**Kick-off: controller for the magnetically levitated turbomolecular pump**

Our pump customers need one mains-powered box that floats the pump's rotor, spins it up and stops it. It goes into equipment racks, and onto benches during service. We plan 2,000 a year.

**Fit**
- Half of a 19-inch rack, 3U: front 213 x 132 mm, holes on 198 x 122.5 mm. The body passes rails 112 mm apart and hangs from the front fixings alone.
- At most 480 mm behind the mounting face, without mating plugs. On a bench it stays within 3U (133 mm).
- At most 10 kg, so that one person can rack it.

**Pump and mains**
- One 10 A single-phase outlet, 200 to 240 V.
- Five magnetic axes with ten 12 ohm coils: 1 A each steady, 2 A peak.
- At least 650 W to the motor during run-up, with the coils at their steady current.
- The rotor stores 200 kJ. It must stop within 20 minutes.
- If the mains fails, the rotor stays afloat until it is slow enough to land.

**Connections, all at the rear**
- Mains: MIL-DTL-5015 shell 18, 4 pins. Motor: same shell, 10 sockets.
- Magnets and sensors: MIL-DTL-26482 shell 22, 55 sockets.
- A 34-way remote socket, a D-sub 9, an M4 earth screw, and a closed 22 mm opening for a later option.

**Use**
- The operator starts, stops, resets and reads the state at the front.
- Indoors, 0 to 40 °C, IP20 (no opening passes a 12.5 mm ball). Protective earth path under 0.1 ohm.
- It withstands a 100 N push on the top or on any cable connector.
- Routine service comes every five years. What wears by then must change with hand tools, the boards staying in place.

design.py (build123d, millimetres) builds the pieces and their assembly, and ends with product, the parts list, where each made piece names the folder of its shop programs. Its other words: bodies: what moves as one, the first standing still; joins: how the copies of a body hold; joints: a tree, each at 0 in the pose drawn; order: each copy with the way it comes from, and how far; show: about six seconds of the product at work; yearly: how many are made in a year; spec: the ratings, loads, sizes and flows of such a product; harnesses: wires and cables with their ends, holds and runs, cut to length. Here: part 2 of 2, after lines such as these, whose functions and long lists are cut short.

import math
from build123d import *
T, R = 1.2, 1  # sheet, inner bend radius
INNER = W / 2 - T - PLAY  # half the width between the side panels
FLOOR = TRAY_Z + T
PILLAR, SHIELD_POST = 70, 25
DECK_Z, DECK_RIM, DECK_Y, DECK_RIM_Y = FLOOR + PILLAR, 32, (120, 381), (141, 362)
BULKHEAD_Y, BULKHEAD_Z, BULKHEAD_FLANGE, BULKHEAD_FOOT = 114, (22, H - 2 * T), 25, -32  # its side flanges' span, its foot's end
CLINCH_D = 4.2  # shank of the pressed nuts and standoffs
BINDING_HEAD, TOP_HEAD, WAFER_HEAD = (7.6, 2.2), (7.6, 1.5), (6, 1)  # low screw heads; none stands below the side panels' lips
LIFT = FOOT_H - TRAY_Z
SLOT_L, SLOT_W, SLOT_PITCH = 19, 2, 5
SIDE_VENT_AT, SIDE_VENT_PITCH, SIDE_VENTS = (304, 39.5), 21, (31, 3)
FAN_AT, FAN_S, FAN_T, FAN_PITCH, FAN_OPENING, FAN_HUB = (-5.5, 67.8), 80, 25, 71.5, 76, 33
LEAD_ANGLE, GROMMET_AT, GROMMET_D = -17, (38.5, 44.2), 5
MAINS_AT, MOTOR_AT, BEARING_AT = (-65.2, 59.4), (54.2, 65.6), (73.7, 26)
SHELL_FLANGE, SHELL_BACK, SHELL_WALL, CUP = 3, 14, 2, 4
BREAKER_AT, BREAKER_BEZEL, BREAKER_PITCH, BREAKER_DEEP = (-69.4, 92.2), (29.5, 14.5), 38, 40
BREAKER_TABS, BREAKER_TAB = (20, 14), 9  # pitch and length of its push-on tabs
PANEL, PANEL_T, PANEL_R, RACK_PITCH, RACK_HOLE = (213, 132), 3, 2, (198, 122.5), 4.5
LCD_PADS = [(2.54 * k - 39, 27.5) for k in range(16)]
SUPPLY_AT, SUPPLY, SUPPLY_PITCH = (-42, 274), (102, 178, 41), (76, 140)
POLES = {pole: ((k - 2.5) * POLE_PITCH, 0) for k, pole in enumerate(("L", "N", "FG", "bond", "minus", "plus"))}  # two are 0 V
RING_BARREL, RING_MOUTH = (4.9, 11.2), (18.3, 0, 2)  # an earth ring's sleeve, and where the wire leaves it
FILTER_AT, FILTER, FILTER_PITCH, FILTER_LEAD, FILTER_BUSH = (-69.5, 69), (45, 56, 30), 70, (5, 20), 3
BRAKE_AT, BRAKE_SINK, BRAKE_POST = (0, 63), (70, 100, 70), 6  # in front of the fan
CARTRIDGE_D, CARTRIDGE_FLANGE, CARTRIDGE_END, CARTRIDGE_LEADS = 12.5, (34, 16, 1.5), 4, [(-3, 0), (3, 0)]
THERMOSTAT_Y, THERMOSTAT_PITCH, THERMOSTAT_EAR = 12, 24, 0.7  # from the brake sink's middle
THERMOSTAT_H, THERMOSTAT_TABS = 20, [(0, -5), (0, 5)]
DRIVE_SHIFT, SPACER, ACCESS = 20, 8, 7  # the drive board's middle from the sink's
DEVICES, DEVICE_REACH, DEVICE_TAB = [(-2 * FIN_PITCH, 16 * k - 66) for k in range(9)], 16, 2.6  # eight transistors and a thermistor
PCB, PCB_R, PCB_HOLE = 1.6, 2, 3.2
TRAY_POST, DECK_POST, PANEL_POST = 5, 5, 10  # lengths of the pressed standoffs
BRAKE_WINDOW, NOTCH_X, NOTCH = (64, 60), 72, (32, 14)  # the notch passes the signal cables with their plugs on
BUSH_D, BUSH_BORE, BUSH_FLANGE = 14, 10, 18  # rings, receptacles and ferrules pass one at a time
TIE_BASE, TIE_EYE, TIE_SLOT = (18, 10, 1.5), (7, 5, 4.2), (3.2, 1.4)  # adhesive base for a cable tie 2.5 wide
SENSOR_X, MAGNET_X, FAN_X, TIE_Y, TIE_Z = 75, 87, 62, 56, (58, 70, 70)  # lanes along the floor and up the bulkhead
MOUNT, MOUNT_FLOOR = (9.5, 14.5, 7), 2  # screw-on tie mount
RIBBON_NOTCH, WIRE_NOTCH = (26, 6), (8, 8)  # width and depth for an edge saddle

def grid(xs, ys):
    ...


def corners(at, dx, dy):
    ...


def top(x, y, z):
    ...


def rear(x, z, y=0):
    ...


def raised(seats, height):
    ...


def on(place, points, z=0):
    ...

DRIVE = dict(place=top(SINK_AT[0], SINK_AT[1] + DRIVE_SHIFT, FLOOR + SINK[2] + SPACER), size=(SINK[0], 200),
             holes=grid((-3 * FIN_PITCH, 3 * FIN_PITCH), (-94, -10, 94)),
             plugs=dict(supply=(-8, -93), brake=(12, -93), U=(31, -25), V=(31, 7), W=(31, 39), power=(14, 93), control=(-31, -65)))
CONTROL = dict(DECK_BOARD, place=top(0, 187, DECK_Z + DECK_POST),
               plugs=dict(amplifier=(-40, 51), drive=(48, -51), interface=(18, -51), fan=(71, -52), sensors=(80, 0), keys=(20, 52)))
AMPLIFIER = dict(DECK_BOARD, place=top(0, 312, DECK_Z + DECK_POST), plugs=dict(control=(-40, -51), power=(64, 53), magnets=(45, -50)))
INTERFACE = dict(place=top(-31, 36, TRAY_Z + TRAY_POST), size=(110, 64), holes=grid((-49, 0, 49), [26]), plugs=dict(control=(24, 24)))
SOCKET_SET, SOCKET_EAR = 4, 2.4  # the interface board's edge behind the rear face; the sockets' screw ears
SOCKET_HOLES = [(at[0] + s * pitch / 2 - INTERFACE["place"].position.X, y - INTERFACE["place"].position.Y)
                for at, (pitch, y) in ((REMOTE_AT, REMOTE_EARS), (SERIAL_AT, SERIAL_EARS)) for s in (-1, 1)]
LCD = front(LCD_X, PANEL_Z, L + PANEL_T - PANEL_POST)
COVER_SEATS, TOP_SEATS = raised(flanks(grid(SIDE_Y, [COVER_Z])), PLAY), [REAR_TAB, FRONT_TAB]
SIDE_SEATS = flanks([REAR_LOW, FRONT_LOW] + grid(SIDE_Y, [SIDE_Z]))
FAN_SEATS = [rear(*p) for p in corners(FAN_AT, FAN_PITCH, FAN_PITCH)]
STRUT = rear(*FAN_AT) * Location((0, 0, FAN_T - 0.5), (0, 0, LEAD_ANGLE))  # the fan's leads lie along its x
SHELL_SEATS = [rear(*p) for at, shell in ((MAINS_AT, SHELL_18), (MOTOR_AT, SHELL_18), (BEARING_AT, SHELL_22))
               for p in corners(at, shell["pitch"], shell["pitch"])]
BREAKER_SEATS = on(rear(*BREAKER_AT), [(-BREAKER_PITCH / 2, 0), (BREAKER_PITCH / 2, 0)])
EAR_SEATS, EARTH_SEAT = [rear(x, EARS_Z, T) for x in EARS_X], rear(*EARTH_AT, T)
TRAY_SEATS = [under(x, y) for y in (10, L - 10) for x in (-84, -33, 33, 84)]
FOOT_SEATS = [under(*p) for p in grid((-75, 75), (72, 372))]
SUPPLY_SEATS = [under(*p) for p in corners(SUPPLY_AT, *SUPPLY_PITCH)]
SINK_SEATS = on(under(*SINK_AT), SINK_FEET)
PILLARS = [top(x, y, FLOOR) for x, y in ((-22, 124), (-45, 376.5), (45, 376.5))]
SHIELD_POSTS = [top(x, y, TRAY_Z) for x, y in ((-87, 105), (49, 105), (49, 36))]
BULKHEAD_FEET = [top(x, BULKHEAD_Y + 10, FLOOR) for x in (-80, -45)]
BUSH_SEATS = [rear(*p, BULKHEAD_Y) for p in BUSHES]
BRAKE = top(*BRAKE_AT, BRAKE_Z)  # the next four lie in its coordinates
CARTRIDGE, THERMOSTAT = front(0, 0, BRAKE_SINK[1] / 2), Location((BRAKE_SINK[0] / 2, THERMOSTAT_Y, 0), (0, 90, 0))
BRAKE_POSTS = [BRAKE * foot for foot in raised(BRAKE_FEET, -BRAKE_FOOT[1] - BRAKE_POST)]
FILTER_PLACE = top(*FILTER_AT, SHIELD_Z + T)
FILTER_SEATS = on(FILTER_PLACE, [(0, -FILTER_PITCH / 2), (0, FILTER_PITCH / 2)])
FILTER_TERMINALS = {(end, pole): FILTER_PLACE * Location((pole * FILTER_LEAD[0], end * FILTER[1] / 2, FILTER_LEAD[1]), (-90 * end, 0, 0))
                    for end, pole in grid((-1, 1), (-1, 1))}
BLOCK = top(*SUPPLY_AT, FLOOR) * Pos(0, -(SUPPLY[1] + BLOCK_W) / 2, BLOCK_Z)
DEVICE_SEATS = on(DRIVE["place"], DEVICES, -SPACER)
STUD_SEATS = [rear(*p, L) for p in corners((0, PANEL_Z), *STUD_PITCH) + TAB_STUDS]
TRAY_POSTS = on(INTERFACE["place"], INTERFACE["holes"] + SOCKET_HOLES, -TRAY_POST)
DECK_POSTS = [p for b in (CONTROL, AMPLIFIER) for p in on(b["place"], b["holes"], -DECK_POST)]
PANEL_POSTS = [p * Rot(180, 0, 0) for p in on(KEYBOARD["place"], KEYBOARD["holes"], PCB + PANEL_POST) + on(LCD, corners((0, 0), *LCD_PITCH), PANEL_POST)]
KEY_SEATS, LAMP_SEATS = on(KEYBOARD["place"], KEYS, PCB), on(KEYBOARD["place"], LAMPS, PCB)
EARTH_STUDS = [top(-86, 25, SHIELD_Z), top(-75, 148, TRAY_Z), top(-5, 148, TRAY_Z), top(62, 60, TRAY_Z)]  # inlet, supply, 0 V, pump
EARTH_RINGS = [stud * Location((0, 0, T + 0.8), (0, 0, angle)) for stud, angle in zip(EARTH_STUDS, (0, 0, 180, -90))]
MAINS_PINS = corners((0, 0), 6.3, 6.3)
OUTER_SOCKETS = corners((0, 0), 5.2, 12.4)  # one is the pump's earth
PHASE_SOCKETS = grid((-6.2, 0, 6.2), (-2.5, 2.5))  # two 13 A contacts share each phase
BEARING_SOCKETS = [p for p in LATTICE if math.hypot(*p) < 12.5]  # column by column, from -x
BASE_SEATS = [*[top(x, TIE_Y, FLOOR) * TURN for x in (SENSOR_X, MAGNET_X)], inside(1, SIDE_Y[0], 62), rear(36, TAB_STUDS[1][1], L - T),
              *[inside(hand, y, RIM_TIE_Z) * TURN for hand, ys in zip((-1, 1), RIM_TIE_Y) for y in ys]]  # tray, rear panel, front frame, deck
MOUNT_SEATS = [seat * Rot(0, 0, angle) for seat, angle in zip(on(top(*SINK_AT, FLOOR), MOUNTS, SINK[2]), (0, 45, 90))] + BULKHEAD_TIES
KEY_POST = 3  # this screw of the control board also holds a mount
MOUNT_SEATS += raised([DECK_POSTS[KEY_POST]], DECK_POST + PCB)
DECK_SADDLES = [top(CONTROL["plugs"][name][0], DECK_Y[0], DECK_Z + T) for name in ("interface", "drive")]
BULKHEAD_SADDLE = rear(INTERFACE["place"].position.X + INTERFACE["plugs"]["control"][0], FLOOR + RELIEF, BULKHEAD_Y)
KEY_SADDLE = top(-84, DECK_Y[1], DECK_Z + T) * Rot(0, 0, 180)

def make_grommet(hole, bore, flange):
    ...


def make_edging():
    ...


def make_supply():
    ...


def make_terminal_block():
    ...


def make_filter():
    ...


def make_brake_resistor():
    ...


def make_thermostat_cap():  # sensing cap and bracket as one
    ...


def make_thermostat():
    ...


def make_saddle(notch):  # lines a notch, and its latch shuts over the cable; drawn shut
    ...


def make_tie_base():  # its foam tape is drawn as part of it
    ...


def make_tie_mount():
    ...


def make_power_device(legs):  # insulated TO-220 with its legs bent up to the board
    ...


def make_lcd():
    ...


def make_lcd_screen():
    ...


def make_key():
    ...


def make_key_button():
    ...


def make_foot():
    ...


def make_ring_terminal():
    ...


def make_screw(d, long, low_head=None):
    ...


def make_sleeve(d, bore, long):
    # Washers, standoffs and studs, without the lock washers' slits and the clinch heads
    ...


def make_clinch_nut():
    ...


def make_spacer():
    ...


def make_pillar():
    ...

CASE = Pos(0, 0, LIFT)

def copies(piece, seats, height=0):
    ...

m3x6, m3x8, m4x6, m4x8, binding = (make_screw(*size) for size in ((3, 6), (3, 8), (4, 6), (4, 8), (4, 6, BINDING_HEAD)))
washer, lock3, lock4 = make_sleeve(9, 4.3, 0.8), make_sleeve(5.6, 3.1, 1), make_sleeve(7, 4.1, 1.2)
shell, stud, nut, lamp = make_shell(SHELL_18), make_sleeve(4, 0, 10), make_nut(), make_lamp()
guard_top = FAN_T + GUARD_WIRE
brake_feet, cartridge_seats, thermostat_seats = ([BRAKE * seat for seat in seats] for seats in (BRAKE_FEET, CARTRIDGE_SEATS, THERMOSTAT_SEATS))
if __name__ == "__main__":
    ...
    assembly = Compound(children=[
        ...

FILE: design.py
        CASE * rear(*GROMMET_AT) * make_grommet(GROMMET_D, 3, 7.4),  # Grommet-1
        *copies(make_grommet(BUSH_D, BUSH_BORE, BUSH_FLANGE), BUSH_SEATS),  # Bulkhead grommet
        CASE * top(NOTCH_X, BULKHEAD_Y + T / 2, BULKHEAD_Z[1]) * make_edging(),  # Edging-1
        CASE * top(*SUPPLY_AT, FLOOR) * make_supply(),  # Power supply-1
        CASE * BLOCK * make_terminal_block(),  # Terminal block-1
        CASE * FILTER_PLACE * make_filter(),  # Mains filter-1
        *copies(make_sleeve(5.5, 0, FILTER_BUSH), FILTER_TERMINALS.values()),  # Filter terminal
        CASE * BRAKE * CARTRIDGE * make_brake_resistor(),  # Brake resistor-1
        CASE * BRAKE * THERMOSTAT * make_thermostat(),  # Thermostat-1
        CASE * BRAKE * THERMOSTAT * make_thermostat_cap(),  # Thermostat cap-1
        *copies(make_saddle(RIBBON_NOTCH), [BULKHEAD_SADDLE, *DECK_SADDLES]),  # Ribbon saddle
        CASE * KEY_SADDLE * make_saddle(WIRE_NOTCH),  # Wire saddle-1
        *copies(make_tie_base(), BASE_SEATS),  # Tie base
        *copies(make_tie_mount(), MOUNT_SEATS),  # Tie mount
        *copies(m3x8, MOUNT_SEATS, MOUNT_FLOOR),  # Mount screw
        *copies(make_power_device(3), DEVICE_SEATS[:-1]),  # Power transistor
        CASE * DEVICE_SEATS[-1] * make_power_device(2),  # Thermistor-1
        CASE * LCD * make_lcd(),  # Display-1
        CASE * LCD * make_lcd_screen(),  # Display screen-1
        *copies(make_key(), KEY_SEATS),  # Key switch
        *copies(make_key_button(), KEY_SEATS),  # Key button
        *copies(lamp, LAMP_SEATS[:3]),  # Status lamp
        *copies(lamp, LAMP_SEATS[3:]),  # Alarm lamp
        *copies(make_foot(), FOOT_SEATS),  # Foot
        *copies(m4x8, FOOT_SEATS, 4.2),  # Foot screw
        *copies(binding, COVER_SEATS, T),  # Cover screw
        *copies(make_screw(4, 6, TOP_HEAD), TOP_SEATS, T),  # Top screw
        *copies(binding, SIDE_SEATS, T),  # Side screw
        *copies(make_screw(3, 5, WAFER_HEAD), TRAY_SEATS, T),  # Tray screw
        *copies(washer, FAN_SEATS, guard_top),  # Fan washer
        *copies(lock4, FAN_SEATS, guard_top + 0.8),  # Fan lock washer
        *copies(make_screw(4, 35), FAN_SEATS, guard_top + 2),  # Fan screw
        *copies(lock3, raised(SHELL_SEATS, SHELL_FLANGE) + BREAKER_SEATS + raised(EAR_SEATS, T)),  # Lock washer
        *copies(make_clinch_nut(), [seat * Rot(180, 0, 0) for seat in SHELL_SEATS], T),  # Flange nut
        *copies(make_clinch_nut(), [seat * Rot(180, 0, 0) for seat in EAR_SEATS], T),  # Ear nut
        *copies(m3x8, SHELL_SEATS, SHELL_FLANGE + 1),  # Flange screw
        *copies(m3x6, BREAKER_SEATS + raised(EAR_SEATS, T), 1),  # Rear screw
        *copies(m4x8, [EARTH_SEAT]),  # Earth screw
        *copies(binding, SUPPLY_SEATS),  # Supply screw
        *copies(washer, FILTER_SEATS, 1),  # Filter washer
        *copies(lock4, FILTER_SEATS, 1.8),  # Filter lock washer
        *copies(m4x6, FILTER_SEATS, 3),  # Filter screw
        *copies(lock4, BULKHEAD_FEET, T),  # Bulkhead lock washer
        *copies(m4x6, BULKHEAD_FEET, T + 1.2),  # Bulkhead screw
        *copies(make_sleeve(CLINCH_D, 3, SHIELD_POST), SHIELD_POSTS),  # Shield standoff
        *copies(lock3, SHIELD_POSTS, SHIELD_POST + T),  # Shield lock washer
        *copies(m3x8, SHIELD_POSTS, SHIELD_POST + T + 1),  # Shield screw
        *copies(make_sleeve(CLINCH_D, 3, BRAKE_POST), BRAKE_POSTS),  # Brake standoff
        *copies(lock3, brake_feet),  # Brake lock washer
        *copies(m3x8, brake_feet, 1),  # Brake screw
        *copies(m3x8, cartridge_seats, CARTRIDGE_FLANGE[2]),  # Resistor screw
        *copies(m3x6, thermostat_seats, THERMOSTAT_EAR),  # Thermostat screw
        *copies(make_pillar(), PILLARS),  # Pillar
        *copies(m3x6, [seat * Rot(180, 0, 0) for seat in PILLARS], T),  # Pillar screw
        *copies(m3x6, PILLARS, PILLAR + T),  # Deck screw
        *copies(m3x8, SINK_SEATS),  # Sink screw
        *copies(make_sleeve(6, 3.2, 0.5), DEVICE_SEATS, DEVICE_TAB),  # Device washer
        *copies(lock3, DEVICE_SEATS, DEVICE_TAB + 0.5),  # Device lock washer
        *copies(make_screw(3, 10), DEVICE_SEATS, DEVICE_TAB + 1.5),  # Device screw
        *copies(make_spacer(), on(DRIVE["place"], DRIVE["holes"]), -SPACER),  # Spacer
        *copies(m3x6, on(DRIVE["place"], DRIVE["holes"]), PCB),  # Drive screw
        *copies(make_sleeve(CLINCH_D, 3, TRAY_POST), TRAY_POSTS),  # Tray standoff
        *copies(m3x6, on(INTERFACE["place"], INTERFACE["holes"]), PCB),  # Interface screw
        *copies(m3x8, on(INTERFACE["place"], SOCKET_HOLES), PCB + SOCKET_EAR),  # Socket screw
        *copies(make_sleeve(CLINCH_D, 3, DECK_POST), DECK_POSTS),  # Deck standoff
        *copies(m3x6, DECK_POSTS[:KEY_POST] + DECK_POSTS[KEY_POST + 1:], DECK_POST + PCB),  # Board screw
        *copies(make_sleeve(CLINCH_D, 3, PANEL_POST), PANEL_POSTS),  # Panel standoff
        *copies(m3x6, PANEL_POSTS, PANEL_POST + PCB),  # Display screw
        *copies(stud, STUD_SEATS, -PANEL_T),  # Panel stud
        *copies(lock4, STUD_SEATS, T),  # Panel lock washer
        *copies(nut, STUD_SEATS, T + 1.2),  # Panel nut
        *copies(stud, EARTH_STUDS),  # Earth stud
        *copies(washer, EARTH_STUDS, T),  # Earth washer
        *copies(make_ring_terminal(), EARTH_RINGS),  # Earth ring terminal
        *copies(lock4, EARTH_RINGS, 0.8),  # Earth lock washer
        *copies(nut, EARTH_RINGS, 2),  # Earth nut
    ])


def point(place, x=0, y=0, z=0):
    return tuple((CASE * place * Pos(x, y, z)).position)


def via(x, y, z):
    return x, y, z + LIFT


def every(name, count):
    return [f"{name}-{k + 1}" for k in range(count)]


def put(names, way, travel=150):
    return {"put": [names] if isinstance(names, str) else names, "from": way, "travel": travel}


def made(folder, material, finish):
    return {"folder": folder, "material": material, "finish": finish}


def unit(name, material, finish, grams, **more):
    return {"bought": name, "material": material, "finish": finish, "grams": grams, **more}


def low_screw(d, long, head):
    return unit(f"low-head cross-recess screw M{d}x{long}, head {head[0]} x {head[1]}", "steel", "nickel", d * d * long / 100,
                threads=[{"male": True, "d": d, "pitch": {3: 0.5, 4: 0.7}[d], "from": [0, 0, 0], "to": [0, 0, -long]}])


def tapped(d, points, z0, z1):
    return [{"male": False, "d": d, "pitch": {3: 0.5, 4: 0.7}[d], "from": [*p, z0], "to": [*p, z1]} for p in points]


RIGHT, LEFT, AHEAD, BACK, ABOVE, BELOW = (1, 0, 0), (-1, 0, 0), (0, 1, 0), (0, -1, 0), (0, 0, 1), (0, 0, -1)
PAINT, OLIVE = "#e4e1d8 paint", "#3b3e35 paint"
FAN_UNIT = "axial fan 80 x 80 x 25 with ribbed frame and lock sensor, 24 V 2.4 W, 64 m3/h"
MAINS_UNIT = "box receptacle MIL-DTL-5015 shell 18, 4 pins, mains inlet 250 V 13 A"
MOTOR_UNIT = "box receptacle MIL-DTL-5015 shell 18, 10 sockets, 13 A"
BEARING_UNIT = "box receptacle MIL-DTL-26482 bayonet shell 22, 55 sockets"
BREAKER_UNIT = "rocker switch and circuit breaker, 2-pole, 250 V 10 A"
REMOTE_UNIT = "rectangular board socket, 34 ways, right angle, with screw ears"
SERIAL_UNIT = "D-sub 9 board socket, right angle, with screw ears, lock blocks and dust cap"
SUPPLY_UNIT = "enclosed power supply 48 V 1000 W, 21 A, 178 x 102 x 41, with fuse, inrush limiter and fan"
FILTER_UNIT = "mains filter 250 V 10 A, chassis mount, with wire leads"
THERMOSTAT_UNIT = "snap-disc thermostat, 150 C, opens when hot, 10 A, two M3 holes 24 apart"
LCD_UNIT = "character LCD module 20 x 4, 98 x 60, M3 holes, 5 V, backlit"
KEY_UNIT = "tactile switch 12 x 12 x 10.5, through-hole, 2.6 N"
SCREWS = {"M3x6": ["Rear", "Drive", "Interface", "Board", "Display", "Thermostat", "Pillar", "Deck"],
          "M3x8": ["Flange", "Sink", "Socket", "Shield", "Resistor", "Mount"], "M3x10": ["Device"], "M4x6": ["Filter", "Bulkhead"], "M4x8": ["Foot"], "M4x35": ["Fan"]}
POWER_DEVICES, LAMP_NAMES = every("Power transistor", 8) + ["Thermistor-1"], every("Status lamp", 3) + ["Alarm lamp-1"]
EARTH_STACK = [every(f"Earth {name}", 4) for name in ("stud", "washer", "ring terminal", "lock washer", "nut")]
TRAY_INSERTS = every("Tray standoff", 7) + every("Shield standoff", 3) + EARTH_STACK[0][1:]
SHIELD_INSERTS = every("Brake standoff", 4) + EARTH_STACK[0][:1]
BULKHEAD_GROMMETS, DECK_CLIPS = every("Bulkhead grommet", 3), ["Ribbon saddle-2", "Ribbon saddle-3", "Wire saddle-1"]
TIE_BASES, BASE_SHEETS = every("Tie base", 8), ["Tray-1"] * 2 + ["Rear panel-1", "Front frame-1"] + ["Deck-1"] * 4
COVER_SCREWS, SIDE_SCREWS = every("Cover screw", 8), every("Side screw", 12)

# Nets of the board connectors, from pin 1 on
DRIVE_CABLE = "GND IU IV IW VU VV VW VLINK VSUPPLY TEMP GND PU PV PW ENABLE VBRAKE"
AMPLIFIER_CABLE = "+12V FAN GND GND " + " ".join(f"I{k} PWM{k}" for k in range(10)) + " GND GND"
INTERFACE_CABLE = "+12V GND TX232 RX232 TX485 RX485 DE485 IN0 IN1 IN2 OUT0 OUT1 OUT2 GND"
SENSOR_CABLE = "CARRIER GND " + " ".join(f"P{k} M{k}" for k in range(5)) + " GND PICKUP " + " ".join(f"RAW{k}" for k in range(6))
MAGNET_CABLE = " ".join(f"{end}{k}" for end in "FB" for k in range(10))
KEY_CABLE, DISPLAY_CABLE, FAN_CABLE = "+5V GND SCL SDA", "GND +5V CONTRAST RS E D4 D5 D6 D7 BACKLIGHT", "GND LOCK FAN"
LCD_SIGNALS, LCD_GROUNDS = (2, 3, 4, 6, 11, 12, 13, 14, 15), (1, 5, 16)  # its pads, for writing four bits at a time
SENSOR_CONTACTS, MAGNET_CONTACTS = range(1, 21), range(36, 56)  # on opposite sides of the bearing receptacle

MAINS_WIRE, COLOURS = "AWG16 600 V", "brown red orange yellow green blue violet grey white pink".split()
MAINS_AMPS, SUPPLY_AMPS, LINK_AMPS, PHASE_AMPS, BRAKE_AMPS, MAGNET_AMPS = 6, 21, 10.5, 13, 3.6, 2
SUPPLY_D, BRAKE_D, MOTOR_D, SENSOR_D, MAGNET_D, FAN_D, KEYS_D, DISPLAY_D = 5.8, 3.4, 6, 6, 7, 2, 3.4, 4  # across the bundles
INTERFACE_X, DRIVE_X, UNDER_X = (seat.position.X for seat in DECK_SADDLES + [BULKHEAD_SADDLE])  # lanes of the ribbons
RISER_Y, UNDER_Z = DECK_Y[0] + RIBBON_NOTCH[1] / 2, BULKHEAD_SADDLE.position.Z + RIBBON_NOTCH[1] / 2
INTERFACE_FOLD, DRIVE_FOLD, RISER_TOP = 42, 67, 100  # heights at which the ribbons turn
DRIVE_Y = DRIVE["place"].position.Y + DRIVE["plugs"]["control"][1]
GAP_Y = (CONTROL["place"].position.Y + AMPLIFIER["place"].position.Y) / 2  # between the deck's boards
BULKHEAD_IN, SHELF_IN, REAR_BENCH, REAR_IN, DECK_IN = "Bulkhead screw-1", "Shield screw-1", "Fan screw-1", "Rear screw-1", "Deck screw-1"


def heading(place, x=0, y=0, z=0):
    return tuple(round(v, 3) for v in (place * Pos(x, y, z)).position - place.position)


def socket(board, ref, **more):
    return {"board": f"{board} board-1", "ref": ref, **more}


def ends_on(copy, by, seat, pins, **more):
    """Single wire ends at these places of a seat; the wires leave along its z."""
    middle = [sum(v) / len(pins) for v in zip(*pins.values())]
    places = {str(pin): point(seat, *p) for pin, p in pins.items()}
    return {"on": copy, "by": by, "at": point(seat, *middle), "out": heading(seat, z=1), "pins": places, **more}


def cups(name, at, pins, long=0):
    """Solder cups of a round receptacle; each gets a heat-shrink sleeve."""
    return ends_on(f"{name} insert-1", "solder", rear(*at, SHELL_BACK + long), pins, out=AHEAD)


def bearing_cups(contacts):
    return cups("Bearing", BEARING_AT, {k: BEARING_SOCKETS[k - 1] for k in contacts})


def breaker_tabs(side):
    tabs = {pole: (side * BREAKER_TABS[0] / 2, s * BREAKER_TABS[1] / 2) for pole, s in zip("LN", (-1, 1))}
    return ends_on("Circuit breaker-1", "spade 6.3", rear(*BREAKER_AT, T + BREAKER_DEEP + BREAKER_TAB), tabs, out=AHEAD, row=RIGHT, after=REAR_IN)


def filter_leads(end):
    return ends_on("Mains filter-1", "lead", FILTER_TERMINALS[end, -1] * Pos(0, 0, FILTER_BUSH), {"L": (0, 0), "N": (2 * FILTER_LEAD[0], 0)})


def supply_rings(*poles):
    return ends_on("Terminal block-1", "ring M4", BLOCK, {pole: POLES[pole] for pole in poles}, out=BACK, row=ABOVE)


def earth_ring(k):
    ring, seat = f"Earth ring terminal-{k}", EARTH_RINGS[k - 1]
    return {"on": f"Earth stud-{k}", "drawn": ring, "by": "ring M4", "at": point(seat, *RING_MOUTH), "out": heading(seat, 1), "after": ring}


def tie(copy, seat, height, **more):
    return {"tie": copy, "at": point(seat, z=height), "along": heading(seat, 1), **more}


def on_base(k, d, **more):
    """A bundle of diameter d, tied to an adhesive base that guides it."""
    return tie(f"Tie base-{k}", BASE_SEATS[k - 1], TIE_EYE[2] + d / 2, **more)


def on_mount(k, d, **more):
    """The same on a screwed mount, which takes a pull."""
    return tie(f"Tie mount-{k}", MOUNT_SEATS[k - 1], MOUNT[2] + d / 2, **more)


def saddle(copy, seat, notch=RIBBON_NOTCH, **more):
    return {"by": copy, "at": point(seat, 0, notch[1] / 2, -T / 2), "along": heading(seat, z=1), "row": heading(seat, 1), **more}


def through(seat):
    return point(seat, z=-T / 2)


def run(cover, *stations):
    return {"via": list(stations), "cover": cover}


def dressed(*stations):
    return {"via": list(stations), "dressed": True}


def mains_pair(nets, start, end):
    return [[net, f"{start}.{pole}", f"{end}.{pole}", f"{MAINS_WIRE} {colour}", MAINS_AMPS]
            for net, pole, colour in zip(nets.split(), "LN", ("brown", "blue"))]


def earth_wire(start, net="PE"):
    return [[net, start, "stud.1", f"{MAINS_WIRE} green-yellow"]]


def ribbon(nets, start, end):
    amps = {"+12V": 0.3, "GND": 0.2, "FAN": 0.1}
    cores = [[net, str(k), str(k), "red" if k == 1 else "grey", amps.get(net, 0.01)] for k, net in enumerate(nets.split(), 1)]
    return [{"kind": f"ribbon {len(cores)}-way", "from": start, "to": end, "cores": cores}]


HARNESSES = [
    # On the open tray: the supply's case and its 0 V have an earth stud each
    {"name": "Supply earth", "after": "Earth nut-2", "ends": {"supply": supply_rings("FG"), "stud": earth_ring(2)},
     "runs": [["supply", 40, via(-48, 154, 18), "stud"]], "wires": earth_wire("supply.FG")},
    {"name": "0 V bond", "after": "Earth nut-3", "ends": {"supply": supply_rings("bond"), "stud": earth_ring(3)},
     "runs": [["supply", 40, via(-34, 154, 18), "stud"]], "wires": earth_wire("supply.bond", "GND>PE")},
    {"name": "48 V", "after": BULKHEAD_IN, "ends": {"supply": supply_rings("minus", "plus"), "drive": socket("Drive", "J1")},
     "holds": {"sink": on_mount(1, SUPPLY_D)},
     "runs": [run("twisted", "supply", 53, via(-4, 146, 32), "sink", 29, "drive")],
     "wires": [["GND", "supply.minus", "drive.1", "AWG12 PTFE black", SUPPLY_AMPS], ["SUPPLY", "supply.plus", "drive.2", "AWG12 PTFE red", SUPPLY_AMPS]]},
    # Plugged before the shield covers its board; it passes under the bulkhead, and two folds move it over to its socket
    {"name": "Interface ribbon", "after": BULKHEAD_IN,
     "ends": {"interface": socket("Interface", "J1", exit=AHEAD), "control": socket("Control", "J3", exit=BACK, after=DECK_IN)},
     "holds": {"bulkhead": saddle("Ribbon saddle-1", BULKHEAD_SADDLE), "deck": saddle("Ribbon saddle-2", DECK_SADDLES[0], after=DECK_IN)},
     "runs": [dressed("interface", 54, via(UNDER_X, 76, 20), via(UNDER_X, 100, UNDER_Z),
                      "bulkhead", 98, via(UNDER_X, RISER_Y, UNDER_Z), *[via(x, RISER_Y, INTERFACE_FOLD) for x in (UNDER_X, INTERFACE_X)],
                      "deck", 40, via(INTERFACE_X, RISER_Y, RISER_TOP), "control")],
     "cables": ribbon(INTERFACE_CABLE, "interface", "control")},

    # From the shield: the mains leads are sleeved where they share the room with low voltage; the brake's wires bear its heat
    {"name": "Filter output", "after": SHELF_IN, "ends": {"filter": filter_leads(1), "supply": supply_rings("L", "N")},
     "runs": [run("sleeve", "filter", 75, through(BUSH_SEATS[0]), "supply")], "wires": mains_pair("L2 N2", "filter", "supply")},
    {"name": "Brake", "after": SHELF_IN,
     "ends": {"drive": socket("Drive", "J3"),
              "resistor": ends_on("Brake resistor-1", "lead", BRAKE * CARTRIDGE * Pos(0, 0, CARTRIDGE_END), dict(enumerate(CARTRIDGE_LEADS, 1))),
              "thermostat": ends_on("Thermostat-1", "flag 6.3", BRAKE * THERMOSTAT * Pos(0, 0, THERMOSTAT_H), dict(enumerate(THERMOSTAT_TABS, 1)), exit=BELOW)},
     "holds": {"sink": on_mount(2, BRAKE_D)},
     "runs": [run("twisted", "drive", 26, "sink", 85, via(36, 127, 50), via(22, 133, 60), via(5, 134, 66), "resistor"),
              run("twisted", "sink", 75, through(BUSH_SEATS[1]), via(50, 92, 48), "thermostat")],
     "wires": [[net, start, end, "AWG18 PTFE white", BRAKE_AMPS] for net, start, end in (
         ("LINK", "drive.1", "thermostat.1"), ("BRAKE", "thermostat.2", "resistor.1"), ("CHOP", "resistor.2", "drive.2"))]},

    # The rear panel is wired on the bench and comes in with its tails; the twist holds a mains wire that should come off its terminal
    {"name": "Inlet earth", "after": REAR_BENCH, "ends": {"inlet": cups("Mains", MAINS_AT, {"PE": MAINS_PINS[2]}, CUP), "stud": earth_ring(1)},
     "runs": [["inlet", 50, via(-55, 29, 50), via(-53, 27, 35), "stud"]], "wires": earth_wire("inlet.PE")},
    {"name": "Inlet", "after": REAR_BENCH, "ends": {"inlet": cups("Mains", MAINS_AT, {"L": MAINS_PINS[1], "N": MAINS_PINS[3]}, CUP), "breaker": breaker_tabs(1)},
     "runs": [run("twisted", "inlet", 105, via(-62, 45, 66), via(-59, 74, 68), via(-59, 85, 81), "breaker")],
     "wires": mains_pair("L N", "inlet", "breaker")},
    {"name": "Filter input", "after": REAR_IN, "ends": {"breaker": breaker_tabs(-1), "filter": filter_leads(-1)},
     "runs": [run("twisted", "breaker", 125, via(-80, 85, 81), via(-81, 74, 68), via(-85, 38, 66), via(-81, 26, 55), "filter")],
     "wires": mains_pair("L1 N1", "breaker", "filter")},
    {"name": "Pump earth", "after": REAR_BENCH, "ends": {"motor": cups("Motor", MOTOR_AT, {"PE": OUTER_SOCKETS[2]}), "stud": earth_ring(4)},
     "runs": [["motor", 70, via(58, 27, 48), via(59, 29, 18), "stud"]], "wires": earth_wire("motor.PE")},

    {"name": "Motor", "after": REAR_BENCH,
     "ends": {"motor": cups("Motor", MOTOR_AT, dict(zip("W1 W2 V1 V2 U1 U2".split(), PHASE_SOCKETS))),
              **{phase: socket("Drive", f"J{k}", out=LEFT, after=REAR_IN) for k, phase in enumerate("UVW", 4)}},
     "holds": {"sink": on_mount(3, MOTOR_D, after=REAR_IN),
               "fork U": {"at": via(58, 208, 51), "along": AHEAD}, "fork V": {"at": via(58, 240, 51), "along": AHEAD}},
     "runs": [run("ties", "motor", 135, via(66, 70, 48), through(BUSH_SEATS[2]), "sink", 85, via(71, 158, 52), via(61, 178, 53), "fork U", 33, "fork V"),
              ["fork U", 30, "U"], ["fork V", 30, "V"], ["fork V", 65, via(57, 278, 50), "W"]],
     "wires": [[phase, f"motor.{phase}{k}", f"{phase}.{k}", f"AWG16 PTFE {colour}", PHASE_AMPS / 2]
               for phase, colour in zip("UVW", ("red", "white", "black")) for k in (1, 2)]},
    # The sensors' sleeve is a screen, copper inside; its tail shares the cup of their first ground wire and is not drawn
    {"name": "Sensors", "after": REAR_BENCH,
     "ends": {"bearing": bearing_cups(SENSOR_CONTACTS), "control": socket("Control", "J4", after=DECK_IN)},
     "holds": {"floor": on_base(1, SENSOR_D, after=REAR_IN), "bulkhead": on_mount(4, SENSOR_D, after=REAR_IN)},
     "runs": [run("grey braid", "bearing", 47, "floor", 84, via(SENSOR_X, 95, 20),
                  "bulkhead", 130, via(73, 108, 96), via(71, 122, 101), via(64, 165, 99), via(67, 184, 98), "control")],
     "wires": [[net, f"bearing.{k}", f"control.{k}", f"AWG24 PTFE {COLOURS[k // 2] if k % 2 else 'black'}", 0.1]
               for k, net in zip(SENSOR_CONTACTS, SENSOR_CABLE.split())]},
    # A coloured and a black wire are paired for each magnet; the last bend gives the slack to draw the plug
    {"name": "Magnets", "after": REAR_BENCH,
     "ends": {"bearing": bearing_cups(MAGNET_CONTACTS), "amplifier": socket("Amplifier", "J3", after=DECK_IN)},
     "holds": {"floor": on_base(2, MAGNET_D, after=REAR_IN), "bulkhead": on_mount(5, MAGNET_D, after=REAR_IN),
               "rim 1": on_base(7, MAGNET_D, after=DECK_IN), "rim 2": on_base(8, MAGNET_D, after=DECK_IN)},
     "runs": [run("braid", "bearing", 48, "floor", 95, via(MAGNET_X, 95, 20), "bulkhead", 81, via(84, 108, 96), via(83, 122, 102),
                  "rim 1", 51, "rim 2", 88, via(80, 230, 101), via(54, 237, 103), via(45, 251, 104), "amplifier")],
     "wires": [[net, f"bearing.{contact}", f"amplifier.{pin}", f"AWG22 PTFE {colour}", MAGNET_AMPS] for pin, (net, contact, colour)
               in enumerate(zip(MAGNET_CABLE.split(), [*MAGNET_CONTACTS[::2], *MAGNET_CONTACTS[1::2]], COLOURS + ["black"] * 10), 1)]},
    # The fan's leads follow its strut and go in at the grommet; inside, they are tied away from the fan's opening and the hot brake
    {"name": "Fan", "after": REAR_BENCH,
     "ends": {"fan": {"on": "Fan frame-1", "by": "lead", "at": point(STRUT, FAN_HUB / 2 - 1), "out": heading(STRUT, 1), "row": heading(STRUT, y=1), "pitch": 1.3},
              "control": socket("Control", "J6", after=DECK_IN)},
     "holds": {"panel": on_base(3, FAN_D), "bulkhead": on_mount(6, FAN_D, after=REAR_IN)},
     "runs": [dressed("fan", 128, point(STRUT, FAN_S / 2 + 4.5), *[point(rear(*GROMMET_AT, y)) for y in (-6, 9)], via(60, 9, 48), via(90, 10, 48), "panel"),
              run("twisted", "panel", 122, via(88, 22, 72), via(68, 92, 58), "bulkhead", 60, via(FAN_X, 110, 95), via(65, 122, 97), "control")],
     "wires": [[net, f"fan.{lead}", f"control.{pin}", f"AWG26 {colour}", 0.1]
               for pin, (net, lead, colour) in enumerate(zip(FAN_CABLE.split(), (2, 1, 3), ("black", "yellow", "red")), 1)]},

    # Between the levels: the lower ends go on before the deck, the upper ones round its edges afterwards
    {"name": "Drive ribbon", "after": REAR_IN,
     "ends": {"drive": socket("Drive", "J2", exit=RIGHT), "control": socket("Control", "J2", exit=BACK, after=DECK_IN)},
     "holds": {"deck": saddle("Ribbon saddle-3", DECK_SADDLES[1], after=DECK_IN)},
     "runs": [dressed("drive", 113, via(30, DRIVE_Y, 51), via(30, DRIVE_Y, DRIVE_FOLD), *[via(DRIVE_X, y, DRIVE_FOLD) for y in (DRIVE_Y, 150)],
                      via(DRIVE_X, RISER_Y, DRIVE_FOLD - 3), "deck", 40, via(DRIVE_X, RISER_Y, RISER_TOP), "control")],
     "cables": ribbon(DRIVE_CABLE, "drive", "control")},
    {"name": "Link", "after": REAR_IN, "ends": {"drive": socket("Drive", "J7"), "amplifier": socket("Amplifier", "J1", after=DECK_IN)},
     "runs": [run("sleeve", "drive", 67, via(64, 376, 53), via(64, 386, 74), "amplifier")],
     "wires": [["AUX>LINK", "drive.1", "amplifier.1", "AWG14 PTFE red", LINK_AMPS], ["GND", "drive.2", "amplifier.2", "AWG14 PTFE black", LINK_AMPS]]},

    # On the deck: the keys' wires lie between the boards, under the ribbon; their last length lets the front be plugged while it is held off
    {"name": "Keys", "after": "Mount screw-7", "ends": {"control": socket("Control", "J5"), "keys": socket("Key", "J1")},
     "holds": {"board": on_mount(7, KEYS_D), "rim 1": on_base(5, KEYS_D), "rim 2": on_base(6, KEYS_D), "edge": saddle("Wire saddle-1", KEY_SADDLE, WIRE_NOTCH)},
     "runs": [run("twisted", "control", 26, "board", 118, via(-22, GAP_Y, 86), via(-62, GAP_Y, 86), via(-83, 262, 93), "rim 1", 61,
                  "rim 2", 50, via(-86, 372, 91), "edge", 100, via(-78, 374, 30), via(-58, 386, 7), "keys")],
     "wires": [[net, f"control.{pin}", f"keys.{pin}", f"AWG24 {colour}", 0.2]
               for pin, (net, colour) in enumerate(zip(KEY_CABLE.split(), ("red", "black", "yellow", "white")), 1)]},
    {"name": "Amplifier ribbon", "after": DECK_IN,
     "ends": {"control": socket("Control", "J1", exit=AHEAD), "amplifier": socket("Amplifier", "J2", exit=BACK)},
     "runs": [["control", 30, via(CONTROL["plugs"]["amplifier"][0], GAP_Y, 102), "amplifier"]], "cables": ribbon(AMPLIFIER_CABLE, "control", "amplifier")},

    # The display comes with its tail soldered on; one splice feeds its three ground pads
    {"name": "Display", "after": "Display screw-1",
     "ends": {"keys": socket("Key", "J2"), "splice": {"by": "splice", "at": via(-5, 382, 100), "along": RIGHT},
              "display": ends_on("Display-1", "solder", LCD * Pos(0, 0, -PCB), {k: LCD_PADS[k - 1] for k in LCD_SIGNALS + LCD_GROUNDS}, out=(0, -1, 1))},
     "holds": {"frame": on_base(4, DISPLAY_D)},
     "runs": [run("ties", "keys", 65, via(-50, 388, 103), via(-38, 379, 101), "splice", 44, "frame", 33, via(50, 389, 98), "display")],
     "wires": [[net, f"keys.{k + 1}", f"display.{pad}", f"AWG26 {COLOURS[k]}", 0.05] for k, (net, pad) in enumerate(zip(DISPLAY_CABLE.split()[1:], LCD_SIGNALS), 1)]
     + [["GND", "splice.1", end, "AWG26 black", 0.05] for end in ["keys.1"] + [f"display.{pad}" for pad in LCD_GROUNDS]]},
]

product = {
    "name": "Turbomolecular pump controller",
    "yearly": 2000,
    "pieces": {
        "Tray": made("tray", "steel DC01", "zinc steel"),
        "Rear panel": made("rear_panel", "galvanised steel DX51D", PAINT),
        "Front frame": made("front_frame", "steel DC01", "zinc steel"),
        "Front panel": made("front_panel", "aluminium 5052-H32", PAINT),
        "Left side panel": made("left_side_panel", "galvanised steel DX51D", PAINT),
        "Right side panel": made("right_side_panel", "galvanised steel DX51D", PAINT),
        "Cover": made("cover", "galvanised steel DX51D", PAINT),
        "Deck": made("deck", "steel DC01", "zinc steel"),
        "Shield": made("shield", "steel DC01", "zinc steel"),
        "Bulkhead": made("bulkhead", "steel DC01", "zinc steel"),
        "Overlay": made("overlay", "PC", "clear"),
        "Insulator": made("insulator", "PC V0", "black plastic"),
        "Heat sink": made("heat_sink", "aluminium 6063-T6", "aluminium"),
        "Brake sink": made("brake_sink", "aluminium 6063-T6", "aluminium"),
        **{f"{name} board": made(f"{name.lower()}_board", "FR4", "green") for name in ("Drive", "Control", "Amplifier", "Interface", "Key")},
        "Fan frame": unit(FAN_UNIT, "pbt, glass-filled", "black plastic", 44),
        "Fan rotor": unit(FAN_UNIT, "pbt, glass-filled", "black plastic", 30),
        "Fan guard": unit("wire finger guard for an 80 mm fan", "steel", "chrome", 16),
        "Mains receptacle": unit(MAINS_UNIT, "aluminium", OLIVE, 24),
        "Mains insert": unit(MAINS_UNIT, "pbt", "black plastic", 10),
        "Mains pin": unit(MAINS_UNIT, "brass", "silver", 0.6),
        "Motor receptacle": unit(MOTOR_UNIT, "aluminium", OLIVE, 24),
        "Motor insert": unit(MOTOR_UNIT, "pbt", "#b08d6e plastic", 20),
        "Bearing receptacle": unit(BEARING_UNIT, "aluminium", "#4b4e4c paint", 28),
        "Bearing insert": unit(BEARING_UNIT, "pbt", "#23252e plastic", 32),
        "Circuit breaker": unit(BREAKER_UNIT, "pa66", "black plastic", 55, threads=tapped(3, grid((-BREAKER_PITCH / 2, BREAKER_PITCH / 2), [0]), -T, -T - 5)),
        "Rocker": unit(BREAKER_UNIT, "pa66", "black plastic", 2),
        "Remote socket": unit(REMOTE_UNIT, "pbt", "#22488f plastic", 12),
        "Remote latch": unit(REMOTE_UNIT, "steel", "nickel", 0.5),
        "Serial socket": unit(SERIAL_UNIT, "steel", "nickel", 10),
        "Dust cap": unit(SERIAL_UNIT, "LDPE", "#33444f plastic", 1),
        "Blanking plug": unit("hole plug 22 mm, flat head 26.5, panel 0.8 to 3.2", "pa66", "black plastic", 1.6),
        "Grommet": unit("split rubber grommet for a 5 mm hole, 5 x 3, 1.2 mm panel", "rubber", "black rubber", 0.2),
        "Bulkhead grommet": unit("rubber grommet for a 14 mm hole, 14 x 10, 1.2 mm panel", "rubber", "black rubber", 0.6),
        "Edging": unit("self-adhesive grommet edging for 1.2 sheet, cut to 60", "pa66", "white plastic", 0.6),
        "Power supply": unit(SUPPLY_UNIT, "aluminium", "aluminium", 1170, threads=tapped(4, corners((0, 0), *SUPPLY_PITCH), 0, 6)),
        "Terminal block": unit(SUPPLY_UNIT, "pa66", "black plastic", 30),  # its brass screws are drawn as part of it
        "Mains filter": unit(FILTER_UNIT, "steel", "tin", 130),
        "Filter terminal": unit(FILTER_UNIT, "pa66", "black plastic", 0.2),  # the bush that a lead leaves by
        "Brake resistor": unit("cartridge brake resistor 12.5 x 100, 15 ohm 200 W, with flange and two leads", "stainless steel 304", "stainless steel", 65),
        "Thermostat": unit(THERMOSTAT_UNIT, "phenolic", "black plastic", 3),  # brass tabs and body as one
        "Thermostat cap": unit(THERMOSTAT_UNIT, "aluminium", "aluminium", 2.5),
        "Ribbon saddle": unit("latching edge saddle for flat cable to 16 ways, notch 26 x 6 in sheet to 1.6", "pa66", "white plastic", 0.6),
        "Wire saddle": unit("latching edge saddle for a 3 mm bundle, notch 8 x 8 in sheet to 1.6", "pa66", "white plastic", 0.3),
        "Tie base": unit("self-adhesive cable tie base 18 x 10, on acrylic foam tape", "ABS", "white plastic", 0.4),
        "Tie mount": unit("screw-on cable tie mount 14.5 x 9.5 x 7, M3, heat-stabilised", "pa66", "white plastic", 0.7),
        "Power transistor": unit("MOSFET 100 V 70 A, TO-220F", "epoxy", "black plastic", 2),  # insulated, and set on heat-sink paste
        "Thermistor": unit("NTC thermistor 10k, TO-220F, two legs", "epoxy", "black plastic", 2),
        "Display": unit(LCD_UNIT, "glass-filled epoxy board", "black", 64),
        "Display screen": unit(LCD_UNIT, "glass", "blue, lit", 3),
        "Key switch": unit(KEY_UNIT, "pa6", "black plastic", 0.9),
        "Key button": unit(KEY_UNIT, "pom", "grey plastic", 0.4),
        "Status lamp": {"bought": "LED 5", "finish": "green, lit"},
        "Alarm lamp": {"bought": "LED 5", "finish": "red plastic"},  # dark while all is well
        "Foot": unit("screw-on rubber foot 20 x 13 for M4", "rubber", "black rubber", 5),  # with a steel washer moulded in
        **{f"{name} screw": {"bought": f"ISO7045 {size}", "finish": "nickel"} for size, names in SCREWS.items() for name in names},
        **{f"{name} screw": low_screw(4, 6, BINDING_HEAD) for name in ("Cover", "Side", "Supply")},
        "Top screw": low_screw(4, 6, TOP_HEAD),
        "Tray screw": low_screw(3, 5, WAFER_HEAD),
        "Brake screw": {"bought": "ISO7045 M3x8", "material": "stainless steel 304", "finish": "stainless steel"},  # stainless passes little heat
        "Brake standoff": {"bought": f"STANDOFF M3x{BRAKE_POST}", "material": "stainless steel 303", "finish": "stainless steel"},
        "Earth screw": {"bought": "ISO7045 M4x8", "finish": "brass"},
        **{f"{name} washer": {"bought": "ISO7089 M4", "finish": "nickel"} for name in ("Fan", "Earth", "Filter")},
        **{f"{name} lock washer": unit("spring lock washer M4, DIN 7980, square section, 4.1 x 7 x 1.2", "zinc steel", "nickel", 0.2)
           for name in ("Fan", "Earth", "Filter", "Bulkhead", "Panel")},
        **{name: unit("spring lock washer M3, DIN 7980, square section, 3.1 x 5.6 x 1", "zinc steel", "nickel", 0.1)
           for name in ("Lock washer", "Device lock washer", "Shield lock washer", "Brake lock washer")},
        "Device washer": unit("small plain washer M3, ISO 7092, 3.2 x 6 x 0.5", "zinc steel", "nickel", 0.1),
        "Pillar": unit(f"hexagon standoff M3 x {PILLAR}, female-female, 5.5 across flats, brass", "brass", "brass", 14,
                       threads=tapped(3, [(0, 0)], 0, 8) + tapped(3, [(0, 0)], PILLAR, PILLAR - 8)),
        "Spacer": unit("brass hexagon spacer M3 x 8, male-female", "brass", "brass", 1.8,
                       threads=tapped(3, [(0, 0)], SPACER, 2) + [{"male": True, "d": 3, "pitch": 0.5, "from": [0, 0, -0.75], "to": [0, 0, -6]}]),
        **{f"{name} standoff": {"bought": f"STANDOFF M3x{long}"}
           for name, long in (("Tray", TRAY_POST), ("Shield", SHIELD_POST), ("Deck", DECK_POST), ("Panel", PANEL_POST))},
        **{f"{name} nut": {"bought": "CLINCH M3"} for name in ("Flange", "Ear")},
        **{f"{name} stud": {"bought": "STUD M4x10"} for name in ("Panel", "Earth")},
        **{f"{name} nut": {"bought": "ISO4032 M4"} for name in ("Panel", "Earth")},
        "Earth ring terminal": unit("insulated ring terminal M4 for 1.5 mm2", "copper, tinned", "tin", 0.8),
    },
    "bodies": {"case": ["Tray-1"], "rotor": ["Fan rotor-1"], "rocker": ["Rocker-1"],
               **{key: [f"Key button-{k + 1}"] for k, key in enumerate(("start", "stop", "reset"))}},
    "joins": [*[[post, "Tray-1", "press"] for post in TRAY_INSERTS], *[[post, "Shield-1", "press"] for post in SHIELD_INSERTS + every("Ear nut", 2)],
              *[[nut, "Rear panel-1", "press"] for nut in every("Flange nut", 12)],
              *[[post, "Deck-1", "press"] for post in every("Deck standoff", 12)],
              *[[post, "Front panel-1", "press"] for post in every("Panel standoff", 8) + every("Panel stud", 6)],
              *[[part, "Drive board-1", "solder"] for part in POWER_DEVICES],
              *[[part, "Key board-1", "solder"] for part in every("Key switch", 3) + LAMP_NAMES],
              *[[part, "Interface board-1", "solder"] for part in ("Remote socket-1", "Serial socket-1")],
              *[[latch, "Remote socket-1", "press"] for latch in every("Remote latch", 2)], ["Dust cap-1", "Serial socket-1", "press"],  # the cap pulls off
              *[[part, "Mains insert-1", "press"] for part in every("Mains pin", 4) + ["Mains receptacle-1"]],  # retained as sold
              ["Overlay-1", "Front panel-1", "glue"], ["Insulator-1", "Deck-1", "glue"], ["Edging-1", "Bulkhead-1", "glue"],
              *[[base, sheet, "glue"] for base, sheet in zip(TIE_BASES, BASE_SHEETS)],
              *[[clip, "Bulkhead-1", "snap"] for clip in BULKHEAD_GROMMETS + ["Ribbon saddle-1"]], *[[clip, "Deck-1", "snap"] for clip in DECK_CLIPS],
              ["Blanking plug-1", "Rear panel-1", "snap"], ["Grommet-1", "Rear panel-1", "snap"]],  # the grommets are squeezed in
    "joints": [{"name": "fan", "type": "hinge", "on": "case", "moves": "rotor", "at": point(rear(*FAN_AT)), "axis": BACK},
               {"name": "power", "type": "hinge", "on": "case", "moves": "rocker", "at": point(rear(*BREAKER_AT)), "axis": ABOVE, "range": [0, 22]},  # off to on
               *[{"name": key, "type": "slide", "on": "case", "moves": key, "at": point(seat), "axis": BACK, "range": [0, 0.3]}
                 for key, seat in zip(("start", "stop", "reset"), KEY_SEATS)]],
    "harnesses": HARNESSES,
    "order": [  # the tray stands on edge while it is screwed from below; the lower level is wired before the deck goes in, the link before the front
        {"put": ["Tray-1"]}, put(TRAY_INSERTS, BELOW), put(TIE_BASES[:2], ABOVE),
        put(["Power supply-1", "Terminal block-1"], ABOVE), put(every("Supply screw", 4), BELOW),
        {"group": "devices", "steps": [{"put": ["Drive board-1"]}, put(POWER_DEVICES, BELOW)]},  # soldered once they are screwed to the sink
        {"group": "drive", "steps": [
            {"put": ["Heat sink-1"]}, put(every("Spacer", 6), ABOVE), put("@devices", ABOVE), put(every("Drive screw", 6), ABOVE),
            *[put(every(f"Device {name}", 9), ABOVE) for name in ("washer", "lock washer", "screw")],
            put(every("Tie mount", 3), ABOVE), put(every("Mount screw", 3), ABOVE)]},
        put("@drive", ABOVE), put(every("Sink screw", 4), BELOW),
        put(every("Pillar", 3), ABOVE), put(every("Pillar screw", 3), BELOW), put(every("Foot", 4), BELOW), put(every("Foot screw", 4), BELOW),
        {"group": "interface", "steps": [
            {"put": ["Interface board-1"]}, put(["Remote socket-1", *every("Remote latch", 2)], ABOVE), put(["Serial socket-1", "Dust cap-1"], ABOVE)]},
        put("@interface", ABOVE), put(every("Interface screw", 3) + every("Socket screw", 4), ABOVE),
        put(EARTH_STACK[1][1:], ABOVE), *[put(parts[1:3], ABOVE) for parts in EARTH_STACK[2:]],
        {"group": "bulkhead", "steps": [
            {"put": ["Bulkhead-1"]}, put(BULKHEAD_GROMMETS, BACK), put("Edging-1", ABOVE), put("Ribbon saddle-1", BELOW),
            put(every("Tie mount", 6)[3:], BACK), put(every("Mount screw", 6)[3:], BACK)]},
        put("@bulkhead", ABOVE), put(every("Bulkhead lock washer", 2), ABOVE), put(every("Bulkhead screw", 2), ABOVE),
        {"group": "brake", "steps": [
            {"put": ["Brake sink-1"]}, put("Brake resistor-1", AHEAD), put(every("Resistor screw", 2), AHEAD),
            put(["Thermostat-1", "Thermostat cap-1"], RIGHT), put(every("Thermostat screw", 2), RIGHT)]},
        {"group": "shelf", "steps": [
            {"put": ["Shield-1"]}, put(SHIELD_INSERTS, BELOW), put(every("Ear nut", 2), AHEAD), put("Earth washer-1", ABOVE),
            put("@brake", ABOVE), put(every("Brake lock washer", 4), ABOVE), put(every("Brake screw", 4), ABOVE),
            put(["Mains filter-1", *every("Filter terminal", 4)], ABOVE),
            *[put(every(f"Filter {name}", 2), ABOVE) for name in ("washer", "lock washer", "screw")]]},
        put("@shelf", BACK), put(every("Shield lock washer", 3), ABOVE), put(every("Shield screw", 3), ABOVE),
        {"group": "rear", "steps": [
            {"put": ["Rear panel-1"]}, put(every("Flange nut", 12), AHEAD), put("Grommet-1", BACK), put("Blanking plug-1", BACK),
            {"put": [TIE_BASES[2]], "path": [(-3, 0, 0), (0, 150, 0)]},
            put(["Mains receptacle-1", "Mains insert-1", *every("Mains pin", 4)], BACK),
            put(["Motor receptacle-1", "Motor insert-1"], BACK), put(["Bearing receptacle-1", "Bearing insert-1"], BACK),
            put(every("Lock washer", 12), BACK), put(every("Flange screw", 12), BACK),
            put(["Fan frame-1", "Fan rotor-1"], BACK), put("Fan guard-1", BACK),
            *[put(every(name, 4), BACK) for name in ("Fan washer", "Fan lock washer", "Fan screw")]]},
        put("@rear", BACK), put(every("Lock washer", 16)[14:], BACK), put(every("Rear screw", 4)[2:] + ["Earth screw-1"], BACK),
        *[put(parts[::3], ABOVE) for parts in EARTH_STACK[2:]],  # the receptacles' earth wires, before the breaker covers the inlet's stud
        {"put": ["Circuit breaker-1", "Rocker-1"], "path": [(0, 10, 0), (0, 0, 150)]},
        put(every("Lock washer", 14)[12:], BACK), put(every("Rear screw", 2), BACK),
        {"group": "deck", "steps": [
            {"put": ["Deck-1"]}, put(every("Deck standoff", 12), BELOW), put("Insulator-1", BELOW), put(DECK_CLIPS[:2], BACK), put(DECK_CLIPS[2], AHEAD),
            put(TIE_BASES[4:6], (1, 0, 1)), put(TIE_BASES[6:], (-1, 0, 1)),
            put(["Control board-1", "Amplifier board-1"], ABOVE), put(every("Board screw", 11), ABOVE), put("Tie mount-7", ABOVE), put("Mount screw-7", ABOVE)]},
        put("@deck", ABOVE), put(every("Deck screw", 3), ABOVE),
        {"group": "keys", "steps": [
            {"put": ["Key board-1"]}, *[put([f"Key switch-{k}", f"Key button-{k}"], AHEAD) for k in (1, 2, 3)], put(LAMP_NAMES, AHEAD)]},
        {"group": "front", "steps": [
            {"put": ["Front panel-1"]}, put(every("Panel standoff", 8) + every("Panel stud", 6), AHEAD), put("Overlay-1", AHEAD),
            put("Front frame-1", BACK), put(every("Panel lock washer", 6), BACK), put(every("Panel nut", 6), BACK), put("@keys", BACK),
            put(TIE_BASES[3], BACK), put(["Display-1", "Display screen-1"], BACK), put(every("Display screw", 8), BACK)]},
        put("@front", AHEAD), put(every("Tray screw", 8), BELOW),
        put("Left side panel-1", LEFT), put("Right side panel-1", RIGHT), put(SIDE_SCREWS[::2], LEFT), put(SIDE_SCREWS[1::2], RIGHT),
        put("Cover-1", ABOVE), put(COVER_SCREWS[::2], LEFT), put(COVER_SCREWS[1::2], RIGHT), put(every("Top screw", 2), ABOVE),
    ],
    "show": [{"move": {"power": 22}, "seconds": 0.6}, {"light": True, "seconds": 0.5},
             {"move": {"fan": 720, "start": 0.3}, "seconds": 1.2}, {"move": {"fan": 3600, "start": 0}, "seconds": 3.7, "steady": True}],
    "spec": {"size": [213, 437, 132], "volts": 230, "watts": 1150, "ip": 20, "range_c": [0, 40], "hot": {"Brake resistor-1": 130},
             "loads": [{"on": "Cover-1", "newtons": 100, "way": BELOW},
                       *[{"on": f"{name} receptacle-1", "newtons": 100, "way": AHEAD} for name in ("Mains", "Motor", "Bearing")],
                       {"on": "Remote socket-1", "newtons": 100, "way": AHEAD}],
             "flows": [{"of": "air", "bar": 0, "in": via(INNER - 3, *SIDE_VENT_AT), "out": point(rear(*FAN_AT), 0, 0, -6), "bore": SLOT_W}],
             "mates": [["Front panel-1", "half rack 3U, holes 198 x 122.5"], ["Mains receptacle-1", "MIL-DTL-5015 shell 18"],
                       ["Motor receptacle-1", "MIL-DTL-5015 shell 18"], ["Bearing receptacle-1", "MIL-DTL-26482 shell 22"],
                       ["Remote socket-1", "rectangular 34 ways"], ["Serial socket-1", "D-sub 9"]]},
}
